Hi Lena, the rental side wants its own aircraft: a folding delivery quadcopter with a cargo box under the belly, about 2,000 a year. Hire customers fly parts, samples and tools to sites without a road. They aren't careful. They land hard, leave it out in the rain and hand it back with broken legs and propellers, so those two have to be changed on site with a hand tool. It must refuse to start if an arm isn't properly locked, and it has to sense obstacles on all four sides, above and below.

The numbers: 6 kg of cargo, either in the box or hanging under it on a cord that the pilot can let go in the air. 10.4 kg ready to fly with batteries, box and tracker but no cargo. 15 minutes of hover at full load with a fifth of the charge left. The system is 48 V, because of the chargers in our vans, and averaged over a trip out full and back empty it should draw 2 kW. IP55. Each arm joint has to take 30 N m. It works from a 1.7 m square pad, and folded it goes through a 900 mm van door. Leave a place on top for our tracker, a box 126 x 16 x 39 mm with two M3 threads 46 mm apart in its base.

I want to build it for under 5,000 dollars, batteries included. We have our own mills, lathes, sheet metal shop, assembly benches and electronics lab, and the usual suppliers round us: moulders, casters, composite shops, extruders, printing bureaus, coaters and board assemblers. Tell me early if one of these numbers won't work.

**Design reasoning**

**What four rotors have to lift**

I start from mass. My parts list adds up to about 12.0 kg without cargo, not 10.4, so I size everything for 18.0 kg at take-off. Each rotor then lifts 18.0 x 9.81 / 4 = 44 N.

The pad and the hover time fix the propeller. At 660 mm a disc has 0.342 m², and the ideal power for 44 N is 320 W. With 63% of the shaft power turned into lift, that is 510 W at the shaft, or 1.6 N m at 3,000 rpm. With 80% in motor and controller, four rotors take 2.55 kW, and the electronics bring it to 2.6 kW. Propellers of 500 mm would need a third more, 3.4 kW, and hover for 13.5 minutes on the same batteries. Propellers of 800 mm, with the same gaps between them, would make the aircraft 1.74 m wide, too much for the pad. At 660 mm it is 1.46 m.

The motor is a bought frameless outrunner, 70 x 16, rated at 1.7 N m and 2.8 at peak, direct drive. Peak gives 1.75 times the hover thrust, 77 N. The shaft runs in two 698 bearings, and the lower one takes the lift.

The motors hang under the arm tips. On top, the blades would sweep over the antennas. So the rear pods carry satellite antennas with open sky and the front pods carry the radio masts. The price is that the blade tips pass under the arm joints.

**Two packs and two decks**

One large pack would be simpler, but if it drops out the aircraft falls. I use two, left and right of a central spine, each with 26 cells of 5 Ah, 13 in series and 2 in parallel: 2 x 26 x 3.7 x 5 = 962 Wh. At full load 2.6 kW is 54 A at 48 V, which one 60 A plug can carry alone until its pack sinks to 43 V. Each pack slides on rails onto a blind-mating socket, with a sprung latch in front and a turn bar across both at the tail.

An arm brings 30 N m into the frame. A single 3 mm plate, 36 wide at the arm, would see 30,000 / 54 = 556 MPa, about twice what 6061 bears. Two 1.5 mm decks with their middles 31.5 mm apart turn the same moment into 950 N in each deck. Two 3 mm spring pins per deck pass that into a milled block, 106 MPa in the holes. Laser-cut plates need no tool, and the windows in them save weight.

Arms, struts and skids are bought carbon tubes. Aluminium tubes of the same sizes would add about 0.2 kg, and I'm already over. An arm tube, 26 x 24, sees 30,000 / 473 = 63 MPa.

**A union nut on each arm**

An over-centre clamp is quicker, but it wears loose and can look shut when it isn't. I use a union nut, M34 x 1.5. It screws onto the fixed root, and its lip draws the arm's flange home on a 45 degree seat. A proximity sensor in the root sees the nut only on its last turn, and the motors arm only with all four nuts seen. Undone, the nut runs back 13.5 mm to a collar on the tube. Root and knuckle are 7075, turned and milled.

The arms fold through 125 degrees. The front pins are rolled 25 degrees, so these arms go aft and up; the rear ones are rolled 14 degrees and go forward and down, so that they pass each other. Folded, the aircraft is about 0.61 m wide over the rear blades.

Each arm carries a power pair, a CAN cable and an antenna lead through the hinge in a 9 mm braided sleeve. A bow between the decks pays out the slack.

**Moulded blades**

Carbon blades are stiffer, but at 16,000 blades a year the cost aim decides for PA6-GF30 from two moulds, one for each hand. In full-load hover a blade lifts 22 N, centred 245 mm out. Through the eye of its root that is 4.9 N m on 113 mm³, 43 MPa, and I don't want more than 27 for long. So the blade rises 1.5 degrees from its root, and its own pull bends it back. I estimate 17 MPa with that, still to be tested. The root is 8 mm thick and cored from below to a 3 mm skin, because a solid one would void. The blades turn on steel pins held on both sides and fold by hand.

**Shells, legs and cargo**

At 2,000 sets a year, moulded PC-ABS V0 beats laid-up carbon on cost. The walls are about 1.6 mm with half a degree of draft, and slides form the side openings. Roof, visor and cameras seal on foam, the vents have mesh, the pods are shut on top and the boards are varnished.

Stereo cameras look forward, left, right, up and down. Six radars add the tail and back up the rest. Every camera pair is bonded to an aluminium bar, so that the plastic can't put it out of line.

For a 2 g landing on both skids each leg takes 177 N, about 26 N m at its socket. Where the strut enters its ferrule, 15 N m are left: 15,000 / 435 = 34.5 MPa. The leg plugs in, is clocked by a cross pin and is held by one hand nut.

The box hangs from a lid under the lower deck on two thumb screws. Beneath it a servo turns a stainless hook across a throat between two cheeks. The cord hangs plumb under the shaft, so the load doesn't turn the servo; opening takes 60 N x 19 mm x 0.3 = 0.34 N m of friction against 0.5 rated.

**Assembly and service**

Blocks, ribs and power board go on the lower deck, then the upper deck and the spine with its electronics. Arms come complete with motor and propeller. The hull drops over them, then roof, visor and belly cover are plugged in by looped leads and screwed on. Legs, cargo box and packs come last. A propeller is four M3 screws. A whole arm is workshop work, since its wires plug in under the shells.

**Where it stands**

- Cargo 6 kg: 1.6 N m of 1.7 rated, a thin margin that 1 kg of parachute would use up; to be tested hot.
- Letting the cord go in the air: 0.34 N m of 0.5 rated; to be tested with wet and dirty cords.
- Mass 10.4 kg: missed, about 12.0. Cells alone are 52 x 70 g = 3.6 kg. Metal joints and moulded shells are what I trade for cost and hard use. I see no cheap way to lose 1.6 kg: can the rental side take 12.0 plus a parachute?
- Hover 15 minutes: 962 x 0.8 / 2,600 W gives 17.8; to be tested.
- 48 V: met, 13 x 3.7 = 48.1 V. Charging in the vans isn't shown: the packs fill at 13 x 4.2 = 54.6 V through their blade plugs, so I need the chargers' end voltage and plug. If the voltage differs, the chargers must change; if only the plug does, an adapter will do.
- Average 2 kW: missed with a parachute aboard. 2.6 out and 1.4 back make 2.0 with no margin, and each kilogram more adds about 0.2; to be tested. Can the rental side take that too?
- IP55: to be tested. Several shells only lap, with unsealed plugs behind them. If the test wets those, either the laps need gaskets or the plugs must be sealed types.
- Joint 30 N m: missed as drawn, and to be tested once changed. The stresses are low, but 2 N m by hand clamps with only about 0.3 kN, and the moment pulls with 0.94, so the seat may work and wear. The nut needs a hook spanner and a torque, to be worked out, that keeps the seat shut at 30 N m.
- Pad: met, 1.46 m wide and 1.41 long on 1.7. Door: met, 0.61 m of 0.9.
- Start lock: missed as drawn, and to be tested once changed. The four sensors give the signal, but the firmware has to be proven. A nut almost a turn loose still passes, and a shut seat alone wouldn't show one that is only hand-tight, so nuts and sensors must be changed to give the signal only at the full torque.
- Obstacles: all six directions covered, the rear by radar only; to be tested.
- Hard landings: not shown. The strut's 34.5 MPa at 2 g becomes 69 if one skid takes it all. The rental side has to say how hard they land, and the leg must then be worked out for that and drop-tested.
- Legs and propellers on site: met, by hand and with one hex key.
- Tracker: met, on the roof panel, with two holes 46 mm apart for its M3 threads, its front end overhanging.
- 5,000 dollars: not costed. The whole parts list, batteries included, has to be priced before release. Moulded blades and shells and untooled plates serve it.

Weak spots: the blade tips pass about 35 mm under the lock nuts at rest, but in a fast descent I estimate only 3 mm, so that comes first in flight tests. Before those, the motors must hang lower, by an amount to be worked out from blade bending on a test stand. All-out climb would draw 125 A, 62 per pack on 60 A plugs, so the flight controller caps each pack at 60 A. At 48 V that leaves 1.7 times the hover thrust, and such a climb must still stay brief. The packs' currents disturb the compass, so the flight controller corrects it by the current that each pack's management board measures, still to be tested. And a quadcopter doesn't survive a dead motor, so it needs a parachute that also stops the rotors; its mass calls for new power and torque sums.

The lower motors, the new nuts and sensors and the parachute aren't in the model that follows. Next, with all four holding up its release:

1. Redraw motor mounts, arm nuts and lock sensors.
2. Choose the parachute and find room for it.
3. Prove the current limit.
4. Get the answers on mass, average power, chargers and landings, and price the parts list.

design.py (build123d, millimetres) builds the pieces and their assembly, and ends with product, the parts list, where each made piece names the folder of its shop programs. Part 1 of 5:

FILE: design.py
"""Folding industrial quadcopter with two side batteries and an underslung payload box. The nose points to -y."""
import functools
import math

from build123d import *


CUT, KEEP = Mode.SUBTRACT, Mode.INTERSECT
SIDES = (1, -1)
CLEAR = {2.2: 2.5, 2.5: 2.9, 2.9: 3.2, 3: 3.4, 4: 4.5, 5: 5.5}  # clearance holes
PILOT = {2.2: 1.8, 2.9: 2.3}  # holes for thread-forming screws
CLINCH = {3: 4.2, 4: 5.4}  # holes for self-clinching nuts and standoffs
PITCH = {2.5: 0.45, 3: 0.5, 4: 0.7, 5: 0.8, 8: 0.75, 12: 0.75, 34: 1.5}
DOWEL, DOWEL_LENGTH = 3, 10  # ISO 8752 spring pins
RIVET_D, RIVET_HOLE, RIVET_GRIP = 3.2, 3.3, 3  # ISO 15983 blind rivets

# ---- Arms. In an arm's frame x runs outward from the end of its stub.
STUB_FRONT, STUB_REAR, STUB_Z = (121, -154), (114, 142), 329
SWEEP_FRONT, SWEEP_REAR = 53, 47.5  # from the nose and from the tail
DIHEDRAL, CANT = 4.5, 4
ROLL_FRONT, ROLL_REAR = 25, -14  # front arms fold aft and up, rear arms forward and down
ARM_LENGTH, ARM_D, TUBE_WALL = 350, 26, 1
LOOM_D, LOOM_X = 9, (-50, 58)  # the wires pass the hinge in a braided sleeve
BOW_Y, BOW_Z = {True: -140, False: 120}, 336  # how far the wires of a front and of a rear arm bow out between the decks
FOLD = 125
# Front left, front right, rear left, rear right: front or not, side, rotor's sense from above, rotor's angle, its blades' angles
ARMS = [(True, 1, -1, 3, (0, 30)), (True, -1, 1, 102, (0, 0)), (False, 1, 1, 19, (0, 0)), (False, -1, -1, 118, (0, 0))]

# ---- Fuselage
WALL, SEAM, DRAFT, SHUT_OFF, INSIDE_R, RIB_R = 1.6, 0.2, 0.5, 3, 0.8, 0.5
HALF, NOSE, TAIL = 71, -163, 126
BELLY, SHOULDER, STUB_TOP, STUB_WIDTH, STUB_CHAMFER, STUB_R = 307, 355, 349.5, 40, 4, 3
STUB_RAMP, STUB_KEEL, STUB_RISE, COVER_RISE = {True: 27, False: 62}, 36, 4.5, 2.9  # toward the end of a front or rear stub its top falls from the shoulder, and its underside rises
LEG_NOTCH, LEG_NOTCH_TOP, PLINTH, PLINTH_BRINK = 32, 350, (57, 96), SHOULDER + 0.4
BAY_FRONT, BAY_FLOOR, BAY_TOP, SPINE_HALF = -127, 361, 493, 31
ROOF_REAR, ROOF_TOP, ROOF_LEDGE, BODY_R = 97, 525, 499, 8
PANEL_HALF, PANEL_Y, PANEL_RISE, PANEL_GROOVE = 52, (-126, 44), 2, ((45, 49), (-16, 18))
RAILS_Y, RAIL_WIDTH, RAIL_HEIGHT, CEILING = (-40, 55), 3, 4, 2
HULL_SEAT, HULL_TOP = 346.5, BAY_TOP + CEILING
ROOF_GASKET, ROOF_RIM, VISOR_GASKET, VISOR_GASKET_HOLE, SEAL_R = 1.5, HULL_TOP + 1, (136, 33, 3), (120, 25, 2), 3  # foam, squeezed by about a third
VISOR_RIB, VISOR_RIB_WALL = (126, 31.6), 1.2  # presses into its gasket all round
NOSE_SCREWS = [(side * 28, 331) for side in SIDES]
ROOF_SCREWS, ROOF_BOSS, TIE_Y = [(side * 45, 85) for side in SIDES], 503, -45
VISOR_HALF, VISOR_FRONT, VISOR_SCREWS_Y, EYE_Z = 73.5, -172, (-153, -144), 482
VISOR_TOP, VISOR_CROWN, VISOR_CHIN = 502, -150, -160
VISOR_SIDE = [(VISOR_FRONT, 465), (VISOR_FRONT, 501), (-169, VISOR_TOP - 0.3), (VISOR_CROWN, VISOR_TOP, 6), (-136, 492, 6), (-136, 470, 6), (VISOR_CHIN, 457, 6)]
WINDOW, CAMERA_BAR = (142, 33, 1.5), 2
WINDOW_Z, STEREO_X, PILOT_X, RANGER_X, BAR_SCREW_X = 483, 44, -16, 17, 55
SIDE_BASE, SIDE_EYE_Y, SIDE_EYE_Z = 96, -17, 508
UP_BASE, UP_EYE_Y, BEACON_AT, BUTTON_AT, VENT_AT, VENT_WELL = 48, 84, (0, 33), (0, 66), (40, 58), (12, 22, 4.5)
CLIP_AT, CLIP_TURN, CLIP_HEIGHT = (15, -106), 35, 16
DOWN_BASE, DOWN_EYE_Y, LANDING_LIGHTS = 64, -122, [(side * 28, 100) for side in SIDES]
# Each stereo pair is aligned and bonded on a bar, which is screwed to its shell over a foam seal
EYE_BAR, EYE_SEAT, EYE_SEAL, SEAL_GAP, SEAL_GRIP, SMALL_BOSS, PILOT_FLOOR = 1.5, 7.5, 5, 3.7, 0.5, 5, 0.9
SIDE_BAR, TOP_BAR, BELLY_BAR = (SIDE_BASE + 17, 20), (UP_BASE + 17, 17), (DOWN_BASE + 17, 20)
SIDE_TAB, SIDE_TAB_X, SIDE_TAB_SCREW, TOP_BAR_SCREW, BELLY_BAR_SCREW = (9, 11.5), 29, 7.5, 10, 21
OUTLET_X, OUTLET_SLOTS, MESH = (7, 19), 8, 0.3
DOWN_RADAR, PAYLOAD_PORT, BELLY_HUB = (0, 95), (-20, -98), (17, -100)
UP_RADAR, TAIL_RADAR, ROOF_HUB = (0, -20), (-12, 380), (0, -72)
COMPASS_AT = (0, 4)  # midway between the packs, where the sideways fields of their currents cancel
LIMITER = (4.5, 3.2)  # the hull's screws clamp these sleeves, and not the plastic
LINK_X, LINK_Y, LINK_SIZE, LINK_SCREWS_Y, ROOF_PORT = -47, -102, (16, 126, 36), (-98, -52), (-43, 10)

# ---- Frame
DECK, LOWER_DECK, BLOCK_HEIGHT = 1.5, 311, 30
BLOCK_FLOOR = LOWER_DECK + DECK
UPPER_DECK = BLOCK_FLOOR + BLOCK_HEIGHT
DECK_TOP = UPPER_DECK + DECK
BLOCK_WIDTH, BLOCK_BACK, BLOCK_FACE, LOCK_SCREW_X, LOCK_SEAT = 36, -37, -4, -21, 13.3
BLOCK_SCREWS = [(x, side * 14.5) for x in (-11, -31) for side in SIDES]
BLOCK_DOWELS = [(LOCK_SCREW_X, y) for _, y in BLOCK_SCREWS[:2]]  # they carry the arm's moment into both decks
BELLY_SCREWS = [(side * 56, y) for y in (-84, 84) for side in SIDES]
RIB, RIB_X, RIB_Y, RIB_LENGTH, RIB_PITCH = 6, 64, 56, 72, 62
RIBS = [(side * RIB_X, end * RIB_Y) for end in SIDES for side in SIDES]
RIB_SCREWS = [(x, y + end * RIB_PITCH / 2) for x, y in RIBS for end in SIDES]
PAYLOAD_SCREWS = [(side * 46, y) for y in (-45, 45) for side in SIDES]
SPINE_Y, SPINE_TOP, SPINE_FOOT, SPINE_TAB_Y, BEND_R = (-108, 93), 488, 21, 70, 2
SPINE_SCREWS = [(-13, SPINE_TAB_Y + side * 6) for side in SIDES]
POST_Y, POST_FOOT, POST_WIDTH, POST_TOP, POST_WINDOW = -84, (84, 11), 27, 455, ((5, 22), (361, 392))  # the post takes the push and pull of the batteries' plugs
POST_FOOT_SCREWS, POST_SCREWS = [(x, POST_Y) for x in (-36, -12, 12, 36)], [(POST_Y, z) for z in (405, 449)]
STANDOFF, BOARD = 6, 1.6
POWER_Z, POWER_BOARD, POWER_HOLES = 317, (70, 110), [(side * 30, y) for y in (-34, 34) for side in SIDES]
PACK_PLUGS, ARM_PLUGS = [(side * 17, -22) for side in SIDES], [(side * 20, end * 42) for end in (-1, 1) for side in SIDES]
SIGNAL_PLUGS, SENSOR_PLUGS = ([(side * 29, end * y) for end in (-1, 1) for side in SIDES] for y in (19, 7))  # for each arm: its CAN lead and its lock sensor
XT60_PITCH, XT30_PITCH = 7.2, 5  # Amass plugs
SIGNAL_PLUG, TRUNK_PLUG = (8.2, 4.3, 7), (13.2, 4.3, 7)  # mated JST GH with 4 and 8 pins
# Leads with unlike pins have unlike plugs: JST GH with so many pins, and JST SH for the compass
GH_PINS, GH_PITCH, COMPASS_PLUG = {"Sensor plug": 3, "Signal plug": 4, "Locks plug": 5, "Lamp plug": 5, "Supply plug": 6}, 1.25, (6, 2.9, 7)
FLIGHT_PLUG_KINDS = ["Supply plug", "Signal plug", "Signal plug", "Signal plug", "Compass plug", "Locks plug"]
PACK_PLUG, ARM_PLUG, UPRIGHT_PLUG = (15.5, 8.2, 23), (10.2, 22, 5.2), (10.2, 5.2, 20)  # mated XT60, XT30PW and XT30U
FLIGHT_PLUG, LOCKS_PLUG, COMPUTER_PLUG, PAYLOAD_PLUG = (-12.5, 32), (0, 44), (12, 32), (0, -42)
FLIGHT_PLUGS = [(-22, -9), (-22, 9), (-8, 22), (22, 9), (8, 22), (22, -9)]  # on the flight board: power board, radio, satellite receiver, computer, compass, lock sensors
FLIGHT_AT, FLIGHT_BOARD, FLIGHT_PITCH, DAMPER = (-38, 405), 54, 45, 6
COMPUTER_AT, COMPUTER, COMPUTER_PITCH = (40, 440), (70, 6), 60
# The computer's sockets along its top and its bottom edge, from the front; the blower's lies on its rear edge
COMPUTER_EDGES, SOCKET_PITCH = {1: ["right eye", "pilot camera", "front ranger", "left eye", "roof", "radars"], -1: ["left pack", "right pack", "belly", "flight board", "supply", "video"]}, 11.4
WIDE_SOCKETS = {"roof": TRUNK_PLUG, "belly": TRUNK_PLUG, "supply": UPRIGHT_PLUG}
SINK_HEIGHT, SINK_BASE, FIN, FIN_PITCH, FINS = 14, 2.5, 1.5, 7, 7
BLOWER_AT, BLOWER_STANDOFF, BLOWER_EARS = (-30, 454), 10, [(-20, -20), (20, 20)]
RECEIVER_AT, RECEIVER, RADIO_AT, RADIO = (-42, 466), (46, 30, 8), (40, 440), (44, 60, 10)
RECEIVER_HOLES, RADIO_HOLES = [(side * 18, 0) for side in SIDES], [(0, side * 25) for side in SIDES]
RADIO_SOCKETS = (-16, 16)  # on its lower edge: video from the computer, control to the flight board
HUB_WIDTH, HUB_HEIGHT, HUB_PITCH, ROOF_PORTS, BELLY_PORTS, COMPASS = 20, 5, 10, 12, 8, (20, 20, 5)
EAR, EAR_REACH = (6, 1.2), 3  # a module's two ears lie on bosses as high as its case
SOCKET, SOCKET_Y, SOCKET_EAR, SOCKET_GAP, SOCKET_FLOAT = (18, 38), -97, 27, 2.6, 1.2

# ---- Hinge: x along the arm, y the way it folds, z along the pin. Turned outlines are (diameter, place on the axis).
ROOT_D, SPIGOT, HINGE_BORE, FORK_BORE, JOINT_X = 34, 23, 14, 22, 36
ARM_THREAD, ROOT_THREAD, SENSOR_X, SENSOR_Y, SENSOR = ROOT_D, (24, JOINT_X), 25.5, 10.3, (4, 5.5)  # the sleeve's mouth covers the sensor on its last turn
PIN_AT, PIN_D, PIN_HEAD, EYE_R, BUSH_D, FINGER, FORK_FLOOR, EARS = (12, 18), 6, 9, 6, 8, 9, 5, 23
BUSH_FACE = FINGER / 2 + 1
FORK = (-BUSH_FACE, BUSH_FACE + 0.2)  # the pin's head presses the finger against one cheek
DISC, DISC_FITTED, DISCS, DISC_SEAT = (12.5, 6.2, 0.7), 0.77, 3, (13, -11)  # DIN 2093 A 12.5, free 1.0: their 660 N give the hinge 1.2 N m of drag
PIN_END, PIN_TAP, PIN_WASHER = DISC_SEAT[1] - DISCS * DISC_FITTED, 6.5, (9, 3.2, 0, 0.8)
LUG_X, LUG_D, LUG_FILLET = (2, 19), 54, 5.5
ROOT_OUTSIDE = [(SPIGOT - 1, -36), (SPIGOT - 0.04, -35), (SPIGOT - 0.04, BLOCK_FACE), (ROOT_D - 1, BLOCK_FACE), (ROOT_D, BLOCK_FACE + 0.5), (ROOT_D, LUG_X[0]), (LUG_D - 2, LUG_X[0]), (LUG_D, LUG_X[0] + 1),
                (LUG_D, LUG_X[1] - 2), (LUG_D - 4, LUG_X[1]), (ROOT_D, LUG_X[1]), (ROOT_D, 20), (31.6, 21.2), (31.6, 22.8), (ARM_THREAD, ROOT_THREAD[0]), (ARM_THREAD, JOINT_X - 1), (ARM_THREAD - 2, JOINT_X)]
ROOT_INSIDE = [(HINGE_BORE + 2, -36), (HINGE_BORE, -35), (HINGE_BORE, FORK_FLOOR - 2), (18, FORK_FLOOR), (FORK_BORE, FORK_FLOOR), (FORK_BORE, JOINT_X)]
FLANGE_D, NECK_D, SEAT_X, FINGER_NECK, FINGER_INNER = 32, 29, 38.5, 23, 7.5  # the sleeve's lip draws this flange onto the root by a 45 degree seat
TUBE_START, KNUCKLE_END, TUBE_SPIGOT, SPIGOT_BORE, BUSH_STEP, KNUCKLE_RIVET_X = 44, 84, ARM_D - 2 * TUBE_WALL - 0.2, 20, 39, 50.5
KNUCKLE_OUTSIDE = [(50, PIN_AT[0] - EYE_R - 0.5), (50, FINGER_NECK), (FLANGE_D, FINGER_NECK), (FLANGE_D, SEAT_X), (NECK_D, SEAT_X + 1.5), (NECK_D, TUBE_START), (TUBE_SPIGOT, TUBE_START),
                   (TUBE_SPIGOT, KNUCKLE_END - 1), (TUBE_SPIGOT - 1, KNUCKLE_END)]
KNUCKLE_INSIDE = [(HINGE_BORE, PIN_AT[0] - EYE_R - 0.5), (HINGE_BORE, BUSH_STEP), (SPIGOT_BORE, BUSH_STEP), (SPIGOT_BORE, KNUCKLE_END - 0.5), (SPIGOT_BORE + 1, KNUCKLE_END)]
CABLE_BUSH_OUTSIDE = [(HINGE_BORE - 0.1, JOINT_X), (HINGE_BORE - 0.1, BUSH_STEP), (SPIGOT_BORE - 0.1, BUSH_STEP), (SPIGOT_BORE - 0.1, 45)]  # lines the knuckle's mouth and grips the loom
CABLE_BUSH_INSIDE = [(HINGE_BORE - 2, JOINT_X), (LOOM_D, BUSH_STEP - 1), (LOOM_D, 45)]
LINER_OUTSIDE = [(HINGE_BORE - 0.1, BLOCK_BACK), (HINGE_BORE - 0.1, FORK_FLOOR - 2), (17.9, FORK_FLOOR)]  # the loom slides through the root in this liner, and bends over its bell mouth
LINER_INSIDE = [(HINGE_BORE - 1.2, BLOCK_BACK), (HINGE_BORE - 1.2, FORK_FLOOR - 1.7, 2), (16.2, FORK_FLOOR)]
SLEEVE_D, MOUTH_D, SLEEVE_END, SKIRT_D, SKIRT_BORE, LIP_END, SLEEVE_TRAVEL = 37.5, 37, 67, 35.5, 32.6, 43.5, 13.5
GRIP_D, GRIP_RIBS, GRIP_WIDTH, GRIP_FILLET, GRIP_END = 40, 6, 5, 5.2, 51
SLEEVE_THREAD = (ROOT_THREAD[0], 34.5)
SLEEVE_OUTSIDE = [(MOUTH_D - 1, SLEEVE_THREAD[0]), (MOUTH_D, 24.5), (MOUTH_D, 28), (GRIP_D, 29.5), (GRIP_D, 53), (SKIRT_D, 55), (SKIRT_D, SLEEVE_END - 0.5), (SKIRT_D - 1, SLEEVE_END)]
SLEEVE_INSIDE = [(ARM_THREAD, SLEEVE_THREAD[0]), (ARM_THREAD, SLEEVE_THREAD[1]), (34.4, SLEEVE_THREAD[1]), (34.4, 37.5), (FLANGE_D + 0.4, 37.5), (FLANGE_D + 0.4, SEAT_X - 0.2), (NECK_D + 0.4, SEAT_X + 1.3),
                 (NECK_D + 0.4, LIP_END), (SKIRT_BORE, LIP_END), (SKIRT_BORE, SLEEVE_END - 1), (SKIRT_BORE + 0.8, SLEEVE_END)]
COLLAR_D, COLLAR_X, DRAG_RING, DRAG_RING_X = SKIRT_BORE - 0.3, LIP_END + SLEEVE_TRAVEL, (30, 1.5), 61  # the collar stops the undone sleeve, and its O-ring keeps the sleeve from turning
COLLAR_OUTSIDE = [(COLLAR_D - 0.6, COLLAR_X), (COLLAR_D, COLLAR_X + 0.3), (COLLAR_D, DRAG_RING_X - 1), (DRAG_RING[0] + 0.2, DRAG_RING_X - 1), (DRAG_RING[0] + 0.2, DRAG_RING_X + 1), (COLLAR_D, DRAG_RING_X + 1),
                  (COLLAR_D, SLEEVE_END)]
COLLAR_INSIDE = [(ARM_D + 1, COLLAR_X), (ARM_D + 0.2, COLLAR_X + 0.4), (ARM_D + 0.2, SLEEVE_END)]
PIN_OUTSIDE = [(PIN_D - 0.6, PIN_END), (PIN_D - 0.03, PIN_END + 0.3), (PIN_D - 0.03, BUSH_FACE), (PIN_HEAD - 0.03, BUSH_FACE), (PIN_HEAD - 0.03, EARS / 2 + 1), (PIN_HEAD - 1, EARS / 2 + 1.5)]

# ---- Pod and motor: the origin lies where the motor's axis crosses the tube's.
POD_D, POD_TOP, POD_FOOT, POD_R = 84, 25.5, -25, 10
BASE_TOP, BASE_UNDER, BEARING_TUBE, STATOR_BORE = -22.5, -29, 24, 40
STATOR_D, STACK, STATOR_TOP, SLOTS, POLES, AIR_GAP = 70, 16, -32, 24, 28, 0.3  # leaves room for 2 mm of iron behind the magnets
TOOTH_ROOT, COIL_R = 22.5, (23.5, 32.8)
STATOR_Z = (STATOR_TOP - STACK, STATOR_TOP)
BASE_END = STATOR_Z[0] + 1
BEARING, BEARINGS_Z = (8, 19, 6), (-25.5, BASE_END + 2.5)  # two 698 bearings
BASE_OUTSIDE = [(STATOR_BORE - 1, BASE_END), (STATOR_BORE - 0.04, BASE_END + 0.5), (STATOR_BORE - 0.04, STATOR_TOP), (43, STATOR_TOP), (43, BASE_UNDER), (POD_D - 1, BASE_UNDER), (POD_D, BASE_UNDER + 0.5), (POD_D, POD_FOOT),
                (80.4, POD_FOOT), (80.4, BASE_TOP - 0.5), (79.4, BASE_TOP), (BEARING_TUBE - 0.05, BASE_TOP), (BEARING_TUBE - 0.05, -18.5), (BEARING_TUBE - 1, -18)]
BASE_INSIDE = [(20, BASE_END), (19, BASE_END + 0.5), (19, BEARINGS_Z[1] - 1.1), (20, BEARINGS_Z[1] - 1.1), (20, BEARINGS_Z[1]), (19, BEARINGS_Z[1]), (19, -19.5), (17, -19.5), (17, -18)]  # groove for DIN 472 19 x 1
MOTOR_SCREWS = [(x, y) for x in (-20, 20) for y in (-20, 20)]
BASE_WINDOWS, BASE_SPOKE, BASE_HOLES_R, BASE_HOLE, BASE_HOLES = (22.5, 38), 9, 15.4, 6, 12
BELL_D, BELL_SEAT, MAGNET_RING, PILOT_D = 80, STATOR_Z[0], 77.6, 9
BELL_FLOOR, BELL_UNDER = BELL_SEAT - 4.5, BELL_SEAT - 7
BELL_OUTSIDE = [(BELL_D - 3, BELL_UNDER), (BELL_D, BELL_UNDER + 1.5), (BELL_D, -30)]
BELL_INSIDE = [(PILOT_D, BELL_UNDER), (PILOT_D, BELL_SEAT - 0.4), (PILOT_D + 0.8, BELL_SEAT), (MAGNET_RING, BELL_SEAT), (MAGNET_RING, -30.3), (MAGNET_RING + 0.6, -30)]
BELL_POCKET, BELL_WINDOWS, BELL_SPOKE = (13.5, STATOR_D / 2 + 1), (17, 33), 7  # the magnet ring's ledge stays 1 clear of the stator
SHAFT_D, SHAFT_GROOVE, SHAFT_COLLAR = BEARING[0], 7.6, 11  # grooves for DIN 471 8 x 0.8
SHAFT_SEATS = HUB_FIT, BELL_FIT, FAST_FIT, SLIDING_FIT = SHAFT_D - 0.03, PILOT_D + 0.04, SHAFT_D + 0.005, SHAFT_D - 0.01  # the upper bearing slides, so that the wave washer preloads the pair
SHAFT_OUTSIDE = [(7.2, BELL_UNDER - 6), (HUB_FIT, BELL_UNDER - 5.5), (HUB_FIT, BELL_UNDER - 0.9), (SHAFT_GROOVE, BELL_UNDER - 0.9), (SHAFT_GROOVE, BELL_UNDER), (8.6, BELL_UNDER), (BELL_FIT, BELL_UNDER + 0.6),
                 (BELL_FIT, BELL_SEAT), (SHAFT_COLLAR, BELL_SEAT), (SHAFT_COLLAR, BEARINGS_Z[1]), (FAST_FIT, BEARINGS_Z[1]), (FAST_FIT, BEARINGS_Z[1] + 6.5), (SLIDING_FIT, BEARINGS_Z[1] + 6.5), (SLIDING_FIT, -19.1),
                 (SHAFT_GROOVE, -19.1), (SHAFT_GROOVE, -18.2), (SLIDING_FIT, -18.2), (SLIDING_FIT, -17.2), (7.2, -16.8)]
BEARING_GAP = BEARINGS_Z[0] - BEARINGS_Z[1] - BEARING[2]
SPACER_OUTSIDE, SPACER_INSIDE = [(18.9, 0), (18.9, BEARING_GAP)], [(16.5, 0), (16.5, BEARING_GAP)]
SHAFT_SPACER = (SHAFT_COLLAR, 8.1, BEARING_GAP - 0.15)  # takes the push when the shaft goes in; it is short, so that the preload passes through the balls
MOUNT_D, MOUNT_X, MOUNT_NECK, MOUNT_FOOT, TUBE_END, MOUNT_RIVET_X = 30, (-39, -13), -52, 3, -15, -28
BOOT_OUTSIDE = [(ARM_D + 2.4, MOUNT_NECK - 5), (MOUNT_D + 2.4, MOUNT_NECK - 0.5, 6), (MOUNT_D + 3, -44, 9), (42, -35)]  # the blend from the tube into the pod
MOUNT_OUTLINE = [(MOUNT_X[0], 15), (-30, 15, 6.5), (-25, 25, 5), (-2, 25, 8), (8, 30, 8), (25, 24, 5)]  # half of the foot
ESC_Z, ESC_R, ESC_BACK, ESC_HOLES = -14, 37.5, -11, [(8, side * 24.5) for side in SIDES]
GAP_PAD, GAP_PAD_X = (8, 30, ESC_Z - BASE_TOP - MOUNT_FOOT), 16  # leads the transistors' heat from their vias into the mount and the motor's base
PHASE_PADS, SUPPLY_PADS = [(31, -11), (32, 0), (31, 11)], [(0, side * 3.5) for side in SIDES]
ESC_SIGNAL, ESC_LAMP, COAX_X, THERMISTOR_AT = (-5, 14), (-5, -14), 28, (-15, -26)
MAST_FOOT, MAST_KNEE, MAST_TIP, MAST_BACK, MAST_SLOPE = (53, -12), (55, 22), (42, 119), (19, 21), 13  # its outer edge in (x, z), its back at knee and tip, and the fall of its top
MAST_WIDTHS, MAST_R, MAST_WALL, MAST_WAIST, BRACKET_WIDTH = (27, 19), 4, 1.5, 38, 22  # the mast tapers from knee to tip
LAMP, LAMP_X, LAMP_Z = (16, 30, 3.5), 53, 8
MAST_SCREWS_Z, LAMP_POST, LAMP_LEAD_Z = (-2, 8), (5.5, 11.2), 15  # two screws draw the lamp's posts onto the pod, and so clamp the mast between them
POD_DRAFT = 0.7  # the masts' saddles share it
GNSS_X, GNSS_D, GNSS_Z, GNSS_CONE, RADOME_WALL = 39, 50, (27, 30, 68), (38, 15), 1.3

# ---- Propeller
PROPELLER_D, BLADE_PIVOT, BLADE_ROOT, BLADE_EYE_R, BLADE_FLAT = 660, 24, 8, 11, 18
HUB_PLATE, HUB_BLOCK, HUB_BLOCK_R, HUB_SCREW_R, LOWER_PLATE, SHIM = 5, (23, 26), 3, 10, 2, 0.5
HUB_RECESS = (14.5, 1.3)  # for the circlip under the bell
BUSH_LENGTH = BLADE_ROOT + 3 * SHIM
BLADE_Z = BELL_UNDER - HUB_PLATE - SHIM - BLADE_ROOT / 2
# The blade's bush is a headed pin, pressed into the hub; its spigot lies in the hub plate, so that it works in double shear
BLADE_PIN, BLADE_PIN_HEAD, BLADE_SPIGOT, BLADE_PIN_TAP, BLADE_PIN_DRILL = 8, (10.5, 1.3), 6, 5.2, 6.5
BLADE_PIN_TOP = BUSH_LENGTH + HUB_PLATE - 0.2
BLADE_BUSH_OUTSIDE = [(BLADE_SPIGOT - 0.6, 0.2 - LOWER_PLATE), (BLADE_SPIGOT - 0.04, 0.5 - LOWER_PLATE), (BLADE_SPIGOT - 0.04, 0), (BLADE_PIN - 0.5, 0), (BLADE_PIN - 0.1, 0.2), (BLADE_PIN - 0.1, BUSH_LENGTH),
                      (BLADE_PIN + 0.04, BUSH_LENGTH + 0.4), (BLADE_PIN + 0.04, BLADE_PIN_TOP - BLADE_PIN_HEAD[1]), (BLADE_PIN_HEAD[0], BLADE_PIN_TOP - BLADE_PIN_HEAD[1]), (BLADE_PIN_HEAD[0], BLADE_PIN_TOP)]
BLADE_EDGE, CAMBER, CHORD_POINTS = 0.9, 0.035, [0, 0.06, 0.16, 0.3, 0.48, 0.66, 0.84, 1]
PRECONE = 1.5  # the blade rises from its root, so that its own pull bends it against the lift
# The root is cored out from below: two grooves run round the eye's boss and along the neck, with a pocket between them
BLADE_SKIN, BLADE_RIB, BLADE_BOSS_R, BLADE_POCKET_R, BLADE_CORED = 3, 3.5, 7, 1, 62
BLADE_GROOVE, BLADE_GROOVE_WRAP = 2, 72  # between the grooves' ends a rib ties the boss to the rim, where the pin bears
BLADE_OUTER = 2.9  # the outer half is so thick that its weight and stiffness keep the flapping tip off the lock sleeve
# from the pivot, chord ahead, chord behind, twist, thickness, thickness at the edges; the first row is the root's own section
BLADE_ROWS = [(BLADE_FLAT, BLADE_EYE_R, BLADE_EYE_R, 0, BLADE_ROOT, BLADE_ROOT), (30, 12, 16, 5, BLADE_ROOT, 2.5), (45, 15, 26, 13, 6.5, BLADE_EDGE), (65, 18, 40, 19, 4.5, BLADE_EDGE),
              (88, 19, 47, 19, 3.5, BLADE_EDGE), (120, 19, 43, 16, 3.1, BLADE_EDGE), (170, 17, 33, 12, BLADE_OUTER, BLADE_EDGE), (220, 15, 24, 9.5, BLADE_OUTER, BLADE_EDGE),
              (270, 13, 17, 8, BLADE_OUTER, BLADE_EDGE), (294, 11.5, 14, 7.5, 2.7, BLADE_EDGE), (PROPELLER_D / 2 - BLADE_PIVOT, 6, 10, 7, 2, BLADE_EDGE)]

# ---- Legs: z runs up the strut from the skid's axis.
SPLAY, SKID_X, SKID_HALF, LEG_D, CAP_D, CAP_LENGTH = 25, 226, 196, 25, 31, 22
TEE_D, TEE_BORE, TEE_LENGTH, TEE_TOP, TEE_BOLT, STRUT_Z = 30, LEG_D + 0.2, 56, 38, 27, (15, 296)
TEE_BLEND = [(0, 29, 53), (9, 29, 49), (15, 29.5, 40), (20, 30, 33), (25, 30.4, 30.6)]  # height, width and length of the branch where it flows out of the skid's sleeve
LEG_JOINT, LEG_PIN_Z, LEG_FLAT, LEG_SCREWS_Z, LEG_BLOCK, STRUT_PIN_Z = 305, 331, 12, (347, 358), (16, 32), 280
LEG_TONGUE, LEG_REBATE, REBATE_R, LEG_SCREW_SEAT = 18, 7.5, 6.2, 22  # the socket's tongue lies in a channel of its block, which takes the fore-and-aft moment
LEG_THREAD, NUT_D, NUT_FLATS, SOCKET_R, LEG_FLAT_START, FERRULE_SLOT = 34, 39, 37.5, 9, 322, 4.1
SOCKET_OUTSIDE = [(LEG_THREAD - 2, LEG_JOINT), (LEG_THREAD, LEG_JOINT + 1), (LEG_THREAD, 315), (31.6, 316.2), (31.6, 366, SOCKET_R)]
SOCKET_INSIDE = [(21, LEG_JOINT), (20, LEG_JOINT + 0.5), (20, 337), (0, 337)]
FERRULE_OUTSIDE = [(27, 204), (28, 205), (28, 299), (31, 299), (31, LEG_JOINT), (19.95, LEG_JOINT), (19.95, 334), (18.5, 335)]
FERRULE_INSIDE = [(LEG_D + 0.25, 204), (LEG_D + 0.25, STRUT_Z[1]), (15, STRUT_Z[1]), (15, 335)]
LEG_NUT_OUTSIDE = [(33.5, 290), (35.5, 291), (35.5, 296), (NUT_D, 298), (NUT_D, 315), (NUT_D - 2, 316)]
NUT_RING_Z, NUT_RING_GROOVE = 294, 30.4  # an O-ring 28 x 1.5 drags on the ferrule, so that the nut stays tight
LEG_NUT_INSIDE = [(28.4, 290), (28.4, NUT_RING_Z - 1.1), (NUT_RING_GROOVE, NUT_RING_Z - 1.1), (NUT_RING_GROOVE, NUT_RING_Z + 1.1), (28.4, NUT_RING_Z + 1.1), (28.4, 299),
                  (34.4, 299), (34.4, 303), (LEG_THREAD, 303), (LEG_THREAD, 316)]

# ---- Battery: x runs outward from the spine, z from the pack's middle.
PACK_Y, PACK_HALF, PACK_R, PACK_WALL, PACK_SEAM, PACK_DEPTH = (-126, 94), 65, 13, 1.7, 75, 83
PACK_FLOAT = 0.3  # the gasket holds the pack against its latch; it goes in so much further for the latch to drop
PACK_COVE = 2  # where the screw bosses run into the walls
PACK_Z = (BAY_FLOOR + BAY_TOP) / 2
PACK_SCREWS = [(y, side * (PACK_HALF - 8)) for y in (PACK_Y[0] + 8, PACK_Y[1] - 8) for side in SIDES]
CELL_D, CELL_LENGTH, CELL_X, CELL_PITCH, CELL_MIDDLE, LINK_SHEET, PAD = 21.2, 70, 6.4, 22.8, 7.5, 0.3, 4.4  # 21700 cells
PAD_SIZE, PAD_R, PAD_FREE = (152, 91), 8, 6  # squeezed to PAD
HOLDER, HOLDERS_X, HOLDER_SIZE, MANAGER, MANAGER_Y = 3, (12, 63), (166, 96), (116, 66, 8), -85
INSULATOR, PACK_VENT, VENT_D = (20.6, 11.4, 0.4), (-95, 45), 8
BUTTON = (49, 69, 10)
TOOTH, TOOTH_REACH, TOOTH_TIP = (23, 33.8, 6), 4.3, (29.5, 32.2)
TAB_EAR, TAB_LAP, TAB_R = 14, 12, 0.6  # the tabs are bent round the management board and lie on its pads
LATCH_X, LATCH_HALF, LATCH_PLATE, LATCH_NOSE, LATCH_SWING, KEEPER = (4, 71), 12.5, 4.4, 4.4, 7.5, (6, 4, 22)  # a lever that rocks on its nose
SPRING_X, SPRING_D, SPRING_WIRE, SPRING_LENGTH, SPRING_FREE = 44, 8, 0.7, 13, 18
PLUG, PLUG_EAR, PACK_BOSS, RAIL_PLAY = (9.6, 29.6), 23, 4.8, 0.3
GASKET, GASKET_RECESS, GASKET_LAND = (26, 46, 2), 0.8, SPINE_HALF - 0.2  # squeezed to 1.3 between pack and hull
GASKET_HOLE = (PLUG[0] - 0.8, PLUG[1] - 0.8, 1)
PEG_D, PEG_X, PEG_END = 7, 5.2, 100.6  # a turn bar on the tail hooks over this peg of each pack
BAR_Y, BAR, BAR_HUB, BAR_PIVOT, BAR_HOOK, BAR_STOP = 97, (90, 14, 7.5), 20, 8, 4, 4
BAR_REACH = SPINE_HALF + PACK_FLOAT + PEG_X + PEG_D / 2 + 0.2

# ---- Payload
BOX, BOX_R, BOX_Z, LID_TOP, THUMB_AT = (112, 120), 9, (95, 280), 290, (-32, 271)
GUARD_D, GUARD_WIDTH, GUARD_Z, GUARD_R, GUARD_WALL, GUARD_KNOB = 136, 17, (15, 35), 4, 1.8, -51
GUARD_SCREW_R, GUARD_STRUT = 36, (9, 8)
# The cargo release under the box: a servo turns a hook across the throat between two cheeks. The load hangs plumb under the hook's axis, so that it doesn't turn the servo.
CHEEK, CHEEK_GAP, CHEEK_HALF, CHEEK_R, CHEEK_WINDOW, THROAT = 2, 5.5, 34, 14, ((10, 26), (30, 66)), (10, 33)
CHEEK_FLANGE, CHEEK_SCREWS = (19, 26), [(13, side * 19) for side in SIDES]
HOOK, HOOK_Z, HOOK_RADII, HOOK_ARC, HOOK_HUB, HOOK_SPOKE, HOOK_SWING = 3, 42, (19, 25), (225, 292), 14, 7, 50
TIE_BOLTS, SERVO_BOLTS = [(side * 24, 23) for side in SIDES], [(0, HOOK_Z + rise) for rise in (14, 28)]
SERVO, SERVO_END, SERVO_SHAFT, SERVO_FLAT = (30, 46, 24), 11, 6, 2
DROP_CAMERA, DROP_CAMERA_X = (26, 72), 33
CONTROLLER, CONTROLLER_AT, SERVO_LEAD_X, INSERT = (36, 22, 6), (0, -43), -23, (5, 4)
BOX_SOCKET, BOX_WALL, BOX_FLOOR, LID_WALL = (26, 248), 1.5, 2.5, 2.2


def sin(degrees):
    return math.sin(math.radians(degrees))


def cos(degrees):
    return math.cos(math.radians(degrees))


def lean(height, angle=DRAFT):
    """How far a drafted wall leans over that height."""
    return height * math.tan(math.radians(angle))


def shifted(at, points):
    return [(at[0] + u, at[1] + v) for u, v in points]


def square(pitch):
    return [(u * pitch / 2, v * pitch / 2) for u in SIDES for v in SIDES]


def around(radius, count, first=0):
    return [(radius * cos(first + k * 360 / count), radius * sin(first + k * 360 / count)) for k in range(count)]


def both_sides(points):
    """The half outline at +x, closed by its mirror image."""
    return points + [(-p[0], *p[1:]) for p in reversed(points)]


# ---- Frames
def stub_frame(front, side):
    """Level, at the end of a stub."""
    (x, y), heading = (STUB_FRONT, SWEEP_FRONT - 90) if front else (STUB_REAR, 90 - SWEEP_REAR)
    return Pos(side * x, y, STUB_Z) * Rot(0, 0, heading if side > 0 else 180 - heading)


def arm_frame(front, side):
    return stub_frame(front, side) * Rot(0, -DIHEDRAL, 0)


def hinge_roll(front, side):
    roll = ROLL_FRONT if front else ROLL_REAR
    return roll if (side > 0) == front else 180 - roll


def leg_frame(side):
    return Rot(0, 0, 90 - 90 * side) * Pos(SKID_X, 0, CAP_D / 2) * Rot(0, -SPLAY, 0)


def spot(frame, x=0, y=0, z=0):
    return tuple(round(v, 4) for v in (frame * Pos(x, y, z)).position)


def way(frame, x=0, y=0, z=0):
    return tuple(round(v, 6) for v in (frame * Pos(x, y, z)).position - frame.position)


def facing(at, z_dir, x_dir=None):
    return Location(Plane(origin=at, x_dir=x_dir, z_dir=z_dir))


def stub_point(front, x, y, side=1):
    return spot(stub_frame(front, side), x, y)[:2]


def leg_x(z, inside=0):
    """Where the leg's axis, or a line beside it, passes the height z."""
    return SKID_X - (z - CAP_D / 2) * sin(SPLAY) / cos(SPLAY) - inside / cos(SPLAY)


def leg_block_holes(top, y):
    z = UPPER_DECK - 5 if top else BLOCK_FLOOR + 5
    return [(round(leg_x(z, LEG_FLAT + LEG_BLOCK[0] / 2), 1), side * y) for side in SIDES]


def leg_block_screws(top):
    return leg_block_holes(top, 12)


def leg_block_dowels(top):
    return leg_block_holes(top, 6.5)


# ---- Features, for use inside BuildPart
def outline(points, plane=Plane.XY):
    """A face through points (u, v) or (u, v, corner radius)."""
    with BuildSketch(plane) as sketch:
        with BuildLine():
            Polyline(*[p[:2] for p in points], close=True)
        make_face()
        for point in points:
            if len(point) > 2:
                fillet(sketch.vertices().sort_by_distance((*point[:2], 0))[0], point[2])
    return sketch.sketch


def prism(points, axis, start, end, mode=Mode.ADD):
    """An outline in (y, z), (x, z) or (x, y), extruded along X, Y or Z."""
    plane, direction = {"X": (Plane.YZ.offset(start), (1, 0, 0)), "Y": (Plane.XZ.offset(-start), (0, 1, 0)), "Z": (Plane.XY.offset(start), (0, 0, 1))}[axis]
    extrude(outline(points, plane), amount=end - start, dir=direction, mode=mode)


def slab(x, y, z, r=0, axis="Z", mode=Mode.ADD):
    """A block between two values on each axis; the edges along axis have the radius r."""
    u, v, w = {"X": (y, z, x), "Y": (x, z, y), "Z": (x, y, z)}[axis]
    prism([(a, b, r) if r else (a, b) for a, b in ((u[0], v[0]), (u[1], v[0]), (u[1], v[1]), (u[0], v[1]))], axis, *w, mode)


def span(middle, size):
    return middle - size / 2, middle + size / 2


def rods(d, points, axis, start, end, mode=Mode.ADD):
    """Round bosses or holes along an axis."""
    middle = (start + end) / 2
    with Locations(*[{"X": (middle, u, v), "Y": (u, middle, v), "Z": (u, v, middle)}[axis] for u, v in points]):
        Cylinder(d / 2, abs(end - start), rotation={"X": (0, 90, 0), "Y": (90, 0, 0), "Z": (0, 0, 0)}[axis], mode=mode)


def holes(d, points, axis, start, end):
    rods(d, points, axis, start, end, CUT)


def turned(outside, inside=None, axis="Z", mode=Mode.ADD):
    """A solid of revolution between two outlines."""
    inside = inside or [(0, outside[0][1]), (0, outside[-1][1])]
    closed = outside + ([(0, outside[-1][1])] if inside[-1][0] == 0 and inside[-1][1] != outside[-1][1] else []) + inside[::-1]
    points = [(d / 2, at, *r) if axis == "Z" else (at, d / 2, *r) for d, at, *r in closed]
    revolve(outline(points, Plane.XZ), Axis.Z if axis == "Z" else Axis.X, mode=mode)


def sectors(radii, spoke, count, first, corner):
    """The windows between the spokes of a wheel."""
    with BuildSketch() as sketch:
        Circle(radii[1])
        Circle(radii[0], mode=CUT)
        with PolarLocations(radii[1] / 2 + 1, count, first):
            Rectangle(radii[1] + 2, spoke, mode=CUT)
        fillet(sketch.vertices(), corner)
    return sketch.sketch


def through(sketch, start, end, mode=Mode.ADD):
    extrude(Pos(0, 0, start) * sketch, amount=end - start, dir=(0, 0, 1), mode=mode)


def drafted(sketch, axis, wide, narrow, true=None, mode=Mode.ADD, angle=DRAFT):
    """A moulded feature that narrows from wide to narrow along X, Y or Z; the sketch gives its size at true, or else at narrow."""
    plane, sense = {"X": (Plane.YZ, 1), "Y": (Plane.XZ, -1), "Z": (Plane.XY, 1)}[axis]
    pull = plane.z_dir * sense * math.copysign(1, narrow - wide)
    for face in (plane.offset(sense * wide) * sketch).faces():
        body = Solid.extrude(face, pull * abs(narrow - wide))
        walls = [wall for wall in body.faces() if abs(wall.normal_at().dot(pull)) < 0.5]
        add(body.draft(walls, Plane(plane.offset(sense * (narrow if true is None else true)).origin, z_dir=pull), angle), mode=mode)


def patch(u, v, r=0):
    """A rectangle between two values on each axis."""
    return outline([(a, b, r) if r else (a, b) for a, b in ((u[0], v[0]), (u[1], v[0]), (u[1], v[1]), (u[0], v[1]))])


def discs(d, points):
    with BuildSketch() as sketch:
        with Locations(*points):
            Circle(d / 2)
    return sketch.sketch


def arch(width, foot):
    """A notch round the origin that opens downward, in (u, z); its sides lean, so that the mould's halves shut on them."""
    u, z = width / 2 * cos(SHUT_OFF), width / 2 * sin(SHUT_OFF)
    splay = u + lean(z - foot, SHUT_OFF)
    with BuildSketch() as sketch:
        with BuildLine():
            Polyline((-u, z), (-splay, foot), (splay, foot), (u, z))
            ThreePointArc((u, z), (0, width / 2), (-u, z))
        make_face()
    return sketch.sketch


def twins(reach, v=0):
    """Two points, one on each side."""
    return [(side * reach, v) for side in SIDES]


def nose_at(z):
    return NOSE - lean(BAY_TOP - z)


def body_plan(inset=0.0, rounded=True):
    """The lower body with its four stubs, seen from above at their top."""
    half, flank, r = STUB_WIDTH / 2, HALF + lean(BAY_TOP - STUB_TOP), [STUB_R] * rounded
    waist = stub_point(True, (flank - stub_point(True, 0, half)[0]) / sin(SWEEP_FRONT), half)
    points = [(68, nose_at(STUB_TOP), 25), (*stub_point(True, 0, -half), *r), (*stub_point(True, 0, half), *r), (*waist, 30), (flank, 26, 40), (85, 70, 60),
              (*stub_point(False, 0, -half), *r), (*stub_point(False, 0, half), *r), (60, TAIL, 25)]
    with BuildSketch() as sketch:
        add(outline(both_sides(points)))
        if inset:
            offset(amount=-inset)
    return sketch.sketch

def roof_side(inset=0.0, bottom=BAY_TOP):
    """The roof seen from the side."""
    return [(-155 + inset * 1.3, bottom), (-155 + inset * 1.3, ROOF_LEDGE), (-134 + inset * 0.5, ROOF_TOP - inset, 45 - inset), (ROOF_REAR + 5, ROOF_TOP - inset), (ROOF_REAR + 5, bottom)]


STUBS = [(front, side) for front, side, *_ in ARMS]
HULL_SCREWS = [stub_point(front, x, y, side) for front, side in STUBS for x, y in BLOCK_SCREWS[:2]]
INNER_SCREWS = [stub_point(front, x, y, side) for front, side in STUBS for x, y in BLOCK_SCREWS[2:]]
CAMERA_BODY, CAMERA_LENS, RANGER_NOSE, RANGER_BODY = (13, 6.5), (10, 7), (28, 14, 7), (32, 17, 5)


def deck_dowels(top):
    """Those of the four arm blocks, then those of the two leg blocks, in pairs."""
    return [stub_point(front, x, y, side) for front, side in STUBS for x, y in BLOCK_DOWELS] + [(side * x, y) for side in SIDES for x, y in leg_block_dowels(top)]


# ======== Shells
CATCH = SPINE_HALF + TOOTH[0], SPINE_HALF + TOOTH_TIP[1] + 0.95
CATCH_FLOOR, CATCH_DEPTH = PACK_Z - TOOTH[2] - 3, PACK_Y[0] - TOOTH_REACH - 0.7
EYE_NOTCH, VISOR_BOSS_X, VISOR_WALL = 120, 61.5, VISOR_FRONT + WINDOW[2] + WALL


def hull_plinth(inset):
    """Carries the floors of both bays, which fall outward and run down to the shoulder."""
    floor, brink, foot, half = BAY_FLOOR - inset, PLINTH_BRINK - 0.7 * inset, SHOULDER - 7, HALF + 0.3 - inset
    edge = floor - lean(PLINTH[0] + 3 - SPINE_HALF) * 1.1
    with BuildPart() as plinth:
        prism(both_sides([(half + 0.3, foot), (half, brink, INSIDE_R) if inset else (half, brink), (PLINTH[0], edge), (SPINE_HALF - 3, floor)]), "Y", BAY_FRONT - 10, TAIL)
        prism([(NOSE, foot - inset), (NOSE, floor + 1), (PLINTH[1], floor + 1), (TAIL, foot - inset)], "X", -HALF - 1, HALF + 1, KEEP)
    return plinth.part


def across_stubs(points, mode, stubs=STUBS):
    """An outline in (x, z) of each stub, run across the whole body."""
    for stub in stubs:
        extrude(stub_frame(*stub) * Pos(0, 0, -STUB_Z) * outline(points, Plane.XZ), amount=300, both=True, mode=mode)


def keel(rise, level=BELLY):
    """What lies under a stub whose underside rises by so much from that level."""
    return [(-STUB_KEEL, BELLY - 2), (-STUB_KEEL, level), (3 * STUB_KEEL, level + 4 * rise), (3 * STUB_KEEL, BELLY - 2)]


def under_stubs(rise, level=BELLY):
    with BuildPart() as under:
        across_stubs(keel(rise, level), Mode.ADD)
    return under.part


def lower_body(inset):
    top, fall = SHOULDER - inset, SHOULDER - STUB_TOP
    with BuildPart() as body:
        drafted(body_plan(inset, rounded=False), "Z", BELLY - inset, top, STUB_TOP)
        for front, ramp in STUB_RAMP.items():
            across_stubs([(-ramp - 6, top + 1), (-ramp - 6, top), (-ramp, top, 30), (ramp, top - 2 * fall), (ramp, top + 1)], CUT, [(front, side) for side in SIDES])
        flanks = [face for face in body.faces() if abs(face.normal_at().Z) < 0.1]
        chamfer([edge for face in flanks for edge in face.edges() if edge.bounding_box().min.Z > DECK_TOP], STUB_CHAMFER - 0.6 * inset)
        corners = [spot(stub_frame(*stub), 0, side * STUB_WIDTH / 2) for stub in STUBS for side in SIDES]
        fillet([body.edges().sort_by_distance(corner)[0] for corner in corners], STUB_R - inset)
    return body.part


@functools.cache
def hull_body(inset=0.0, top=HULL_TOP):
    """The hull as a solid: lower body, plinth, nose tower and spine. With an inset it is the room inside."""
    rise, half = lean(BAY_TOP - BAY_FLOOR), HALF - inset
    spine, back = SPINE_HALF - rise - inset, BAY_FRONT - rise - inset
    tower = [(half, NOSE + inset, BODY_R - inset), (half, back - 0.4, 3 - inset), (spine, back, 2 + inset), (spine, ROOF_REAR - 2 - inset, BODY_R - inset)]
    with BuildPart() as body:
        add(lower_body(inset))
        add(hull_plinth(inset))
        drafted(outline(both_sides(tower)), "Z", 330, top, BAY_TOP)
    return body.part


def hull_notches():
    """The stubs and flanks open downward, so that the hull comes down over the hinges and the legs' sockets."""
    foot = BELLY - 1
    with BuildPart() as notches:
        for stub in STUBS:
            extrude(stub_frame(*stub) * (Plane.YZ * arch(ROOT_D + 0.6, foot - STUB_Z)), amount=4, both=True)
        across_stubs([(1, STUB_TOP), (1 + lean(STUB_TOP - foot, SHUT_OFF), foot), (5, foot), (5, STUB_TOP)], CUT)
        add(under_stubs(STUB_RISE))
        for side in SIDES:
            prism(both_sides([(LEG_NOTCH / 2 + lean(LEG_NOTCH_TOP - foot, SHUT_OFF), foot), (LEG_NOTCH / 2, LEG_NOTCH_TOP, 9)]), "X", *span(side * HALF, 20))
    return notches.part


def hull_catches():
    """The channels that the batteries' latches drop into."""
    with BuildPart() as catches:
        for side in SIDES:
            drafted(patch([side * x for x in CATCH], (CATCH_DEPTH, BAY_FRONT)), "Z", BAY_TOP + 20, CATCH_FLOOR)
    return catches.part


@functools.cache
def bay_fittings():
    """Those of the left side."""
    wall = SPINE_HALF - 1.5
    with BuildPart() as fittings:
        for z, inward in ((BAY_FLOOR - 0.06, 1), (BAY_TOP - 0.16, -1)):  # coves along floor and ceiling
            x = SPINE_HALF - lean(z - BAY_FLOOR) - 0.04
            prism([(x - 0.5, z - inward / 2), (x + 2, z - inward / 2), (x + 2, z), (x, z, INSIDE_R), (x, z + 2 * inward), (x - 0.5, z + 2 * inward)], "Y", BAY_FRONT - 0.5, ROOF_REAR - 2 - BODY_R)
        for y in RAILS_Y:  # battery rails
            drafted(patch(span(y, RAIL_WIDTH), (BAY_FLOOR - 1.2, BAY_FLOOR + RAIL_HEIGHT)), "X", wall, PLINTH[0] - 1, SPINE_HALF)
            drafted(patch(span(y, RAIL_WIDTH), (BAY_TOP - RAIL_HEIGHT, BAY_TOP + 1.2)), "X", wall - 0.5, HALF - 3, SPINE_HALF)
        rods(10, [(y, PACK_Z) for y in RAILS_Y], "X", wall, SPINE_HALF)  # the battery stops on these pads
        slab((SPINE_HALF - 1.4, GASKET_LAND), span(SOCKET_Y, GASKET[0] + 2), span(PACK_Z, GASKET[1] + 2), 3, "X")  # a flat land for its gasket
        drafted(patch((CATCH[0] - WALL, CATCH[1] + WALL), (CATCH_DEPTH - WALL, BAY_FRONT - 2.4)), "Z", HULL_TOP, CATCH_FLOOR - WALL)
        drafted(patch((DECK / 2 + 0.3, DECK / 2 + 1.5), (SPINE_Y[1] - 5, ROOF_REAR - 3)), "Z", HULL_TOP, SPINE_TOP - 6)  # guides the spine plate
        for y in VISOR_SCREWS_Y:  # bosses for the visor's screws
            drafted(patch((VISOR_BOSS_X, HALF - 0.5), span(y, 6), 1), "Z", HULL_TOP, EYE_Z - 3)
    return fittings.part


def visor_boss_pockets(grow=0.0):
    with BuildPart() as pockets:
        for side in SIDES:
            for y in VISOR_SCREWS_Y:
                drafted(patch((side * (VISOR_BOSS_X + 1.2 - grow), side * (HALF - 2 + grow)), span(y, 3.6 + 2 * grow), 1), "Z", HULL_TOP, EYE_Z + 3 - grow)
    return pockets.part


@functools.cache
def make_hull():
    with BuildPart() as hull:
        add(hull_body())
        add(bay_ceiling())
        add(hull_room(), mode=CUT)
        add([bay_fittings(), bay_fittings().mirror(Plane.YZ)])
        slab(span(0, 2 * SPINE_HALF), span(SOCKET_Y, PLUG[0] + 3), span(PACK_Z, PLUG[1] + 3), 2, "X", CUT)  # for the batteries' plugs
        add([hull_catches(), visor_boss_pockets(), hull_notches()], mode=CUT)
        with BuildSketch(Plane.XZ.offset(-ROOF_REAR)), Locations((sum(OUTLET_X) / 2, COMPUTER_AT[1])), GridLocations(0, FIN_PITCH, 1, OUTLET_SLOTS):  # air outlet
            RectangleRounded(OUTLET_X[1] - OUTLET_X[0], 3, 1.2)
        extrude(amount=5, mode=CUT)
        rods(BAR_PIVOT + 4, [(0, PACK_Z)], "Y", ROOF_REAR - 2.5, BAR_Y)  # the turn bar's seat, pivot and stop
        rods(BAR_PIVOT, [(0, PACK_Z)], "Y", BAR_Y, BAR_Y + BAR_HOOK + SHIM)
        holes(PILOT[2.9], [(0, PACK_Z)], "Y", ROOF_REAR - 1.8, BAR_Y + BAR_HOOK + SHIM)
        rods(BAR_STOP, [(-(BAR[1] + BAR_STOP) / 2, PACK_Z - (BAR[1] + BAR_STOP) / 2)], "Y", ROOF_REAR - 2.5, BAR_Y + 3)
        slab(span(0, EYE_NOTCH), (NOSE - 1, NOSE + 4), (EYE_Z - 11, HULL_TOP + 3), 1, "Y", CUT)  # for the front cameras
        slab(span(0, 2 * SPINE_HALF - 2), span(TIE_Y, 24), (BAY_TOP - 0.7, HULL_TOP))  # ties the bays together and takes the sprue
        drafted(discs(4.6, [(0, TIE_Y)]), "Z", BAY_TOP + 1, ROOF_BOSS)
        drafted(discs(6, ROOF_SCREWS), "Z", BAY_TOP + 1, ROOF_BOSS)
        holes(PILOT[2.9], ROOF_SCREWS, "Z", BAY_TOP + 1.5, ROOF_BOSS)
        drafted(discs(6.5, HULL_SCREWS), "Z", SHOULDER, HULL_SEAT, mode=CUT)
        holes(LIMITER[0], HULL_SCREWS, "Z", DECK_TOP - 1, STUB_TOP)
        holes(CLEAR[2.9], NOSE_SCREWS, "Y", NOSE - 3, NOSE + 3)
        for side in SIDES:
            holes(PILOT[2.9], [(y, EYE_Z) for y in VISOR_SCREWS_Y], "X", side * (VISOR_BOSS_X + 1), side * (HALF + 1))
    return hull.part


def hull_room():
    with BuildPart() as room:
        add(hull_body(WALL, HULL_TOP + 1))
        drafted(discs(9.4, HULL_SCREWS), "Z", SHOULDER, DECK_TOP, mode=CUT)  # bosses down to the upper deck
        for side in SIDES:
            for y in RAILS_Y:  # a rib under each battery rail
                drafted(patch((side * 44, side * (HALF + 0.5)), span(y, 1.2)), "Z", BAY_FLOOR, DECK_TOP, mode=CUT)
    return room.part


def bay_ceiling():
    """Its top is the seat of the roof's gasket."""
    with BuildPart() as ceiling:
        prism(both_sides([(SPINE_HALF - 12, BAY_TOP - 0.3), (HALF, BAY_TOP + 0.2), (HALF, HULL_TOP)]), "Y", BAY_FRONT - 5, ROOF_REAR)
        slab(span(0, 2 * (HALF - SEAM)), (NOSE, ROOF_REAR - SEAM), (BAY_TOP - 1, HULL_TOP), BODY_R - SEAM, mode=KEEP)
    return ceiling.part


def eye_holes(base, ranger, play):
    """The openings for a stereo pair, and for the range sensor between them."""
    with BuildSketch() as sketch:
        add(discs(CAMERA_LENS[0] + play, twins(base / 2)))
        if ranger:
            SlotOverall(RANGER_NOSE[0] + play, RANGER_NOSE[1] + play)
    return sketch.sketch


def small_bosses(points, skin, top):
    """Bosses for 2.2 screws, from a shell whose outer face lies at the height skin."""
    floor = skin + math.copysign(PILOT_FLOOR, top - skin)
    drafted(discs(SMALL_BOSS, points), "Z", floor, top)
    holes(PILOT[2.2], points, "Z", floor, top)


def hub_size(ports):
    return ports * HUB_PITCH / 2 + 8, HUB_WIDTH, HUB_HEIGHT


def ears(size):
    return twins(size[0] / 2 + EAR_REACH)


NOSE_TOWER, TOWER_FACE = (7, 9.5), nose_at(BELLY) + WALL + SEAM


@functools.cache
def make_belly_cover():
    top, land = BELLY + DECK, BELLY + EYE_SEAT - EYE_BAR - SEAL_GAP
    with BuildPart() as cover:
        slab(span(0, 300), span(0, 380), (BELLY, top))
        across_stubs(keel(COVER_RISE, top), Mode.ADD)
        through(body_plan(WALL + SEAM - lean(STUB_TOP - top)), BELLY, STUB_Z, KEEP)
        for stub in STUBS:
            add(stub_frame(*stub) * stub_tongue())
        across_stubs(keel(COVER_RISE), CUT)
        for x, z in NOSE_SCREWS:
            drafted(patch(span(x, NOSE_TOWER[0]), (TOWER_FACE + 0.1, TOWER_FACE + NOSE_TOWER[1])), "Z", BELLY + 1, z + 3, BELLY + 1)
            drafted(patch(span(x, NOSE_TOWER[0] - 3), (top + 1, z - 3), 1), "Y", TOWER_FACE, TOWER_FACE + NOSE_TOWER[1] - WALL, mode=CUT)
        holes(PILOT[2.9], NOSE_SCREWS, "Y", NOSE - 2, TOWER_FACE + NOSE_TOWER[1] - 1.2)
        rods(9, BELLY_SCREWS + PAYLOAD_SCREWS, "Z", BELLY + 1, LOWER_DECK)
        slab(span(0, BELLY_BAR[0] + 1), span(DOWN_EYE_Y, BELLY_BAR[1] + 1), (BELLY + 1, land), 3)
        through(Pos(0, DOWN_EYE_Y) * eye_holes(DOWN_BASE, True, 0.4), BELLY, land, CUT)
        small_bosses(twins(BELLY_BAR_SCREW, DOWN_EYE_Y), BELLY, BELLY + EYE_SEAT - EYE_BAR)
        small_bosses(shifted(BELLY_HUB, ears(hub_size(BELLY_PORTS))), BELLY, top + HUB_HEIGHT)
        holes(12.2, LANDING_LIGHTS, "Z", BELLY, top)
        holes(8.2, [PAYLOAD_PORT], "Z", BELLY, top)
        holes(CLEAR[3], BELLY_SCREWS, "Z", BELLY, LOWER_DECK)
        holes(CLEAR[4], PAYLOAD_SCREWS, "Z", BELLY, LOWER_DECK)
        for stub in STUBS:  # notches round the heads of the deck's outer screws
            with BuildSketch(Plane(stub_frame(*stub)).offset(BELLY - STUB_Z)), Locations(*[(x, y + math.copysign(8, y)) for x, y in BLOCK_SCREWS[:2]]):
                SlotCenterToCenter(16, 6.2, rotation=90)
            extrude(amount=5, mode=CUT)
    return cover.part


def stub_tongue():
    """Shuts the end of a stub under its hinge."""
    foot = BELLY - STUB_Z
    with BuildPart() as tongue:
        drafted(patch((-WALL, 0.3), span(0, STUB_WIDTH)), "Z", foot, -6, foot)
        extrude(Plane.YZ * arch(ROOT_D + 0.2, foot), amount=4, both=True, mode=KEEP)
        Cylinder(ROOT_D / 2 + 0.3, 12, rotation=(0, 90 - DIHEDRAL, 0), mode=CUT)
    return tongue.part


def roof_plan(inset=0.0, front=NOSE):
    return patch(span(0, 2 * (HALF - inset)), (front, ROOF_REAR - inset), BODY_R - inset)


def roof_wells(grow=0.0):
    """Two for the screws and two for the air inlets."""
    with BuildPart() as wells:
        drafted(discs(6.5 + 2 * grow, ROOF_SCREWS), "Z", ROOF_TOP - grow / 2, ROOF_BOSS + WALL - grow)
        for x, y in twins(*VENT_AT):
            drafted(patch(span(x, VENT_WELL[0] + 2 * grow), span(y, VENT_WELL[1] + 2 * grow), 2 + grow), "Z", ROOF_TOP - grow / 2, ROOF_TOP - VENT_WELL[2] - grow)
    return wells.part


def side_eyes(side):
    """On the inner face of a side bar, with y upward."""
    return facing((side * (HALF - WALL - SEAL_GAP - EYE_BAR), SIDE_EYE_Y, SIDE_EYE_Z), (side, 0, 0), (0, side, 0))


SIDE_TAB_TOP = ROOF_TOP - EYE_SEAT + EYE_BAR - SIDE_EYE_Z
SIDE_BAR_SCREWS = [spot(side_eyes(side), x, 0, -SIDE_TAB_SCREW)[:2] for side in SIDES for x, _ in twins(SIDE_TAB_X)]
ROOF_BAR_SCREWS = SIDE_BAR_SCREWS + twins(TOP_BAR_SCREW, UP_EYE_Y)
ROOF_HUB_SCREWS = shifted(ROOF_HUB, [(y, x) for x, y in ears(hub_size(ROOF_PORTS))]) + shifted(COMPASS_AT, ears(COMPASS))
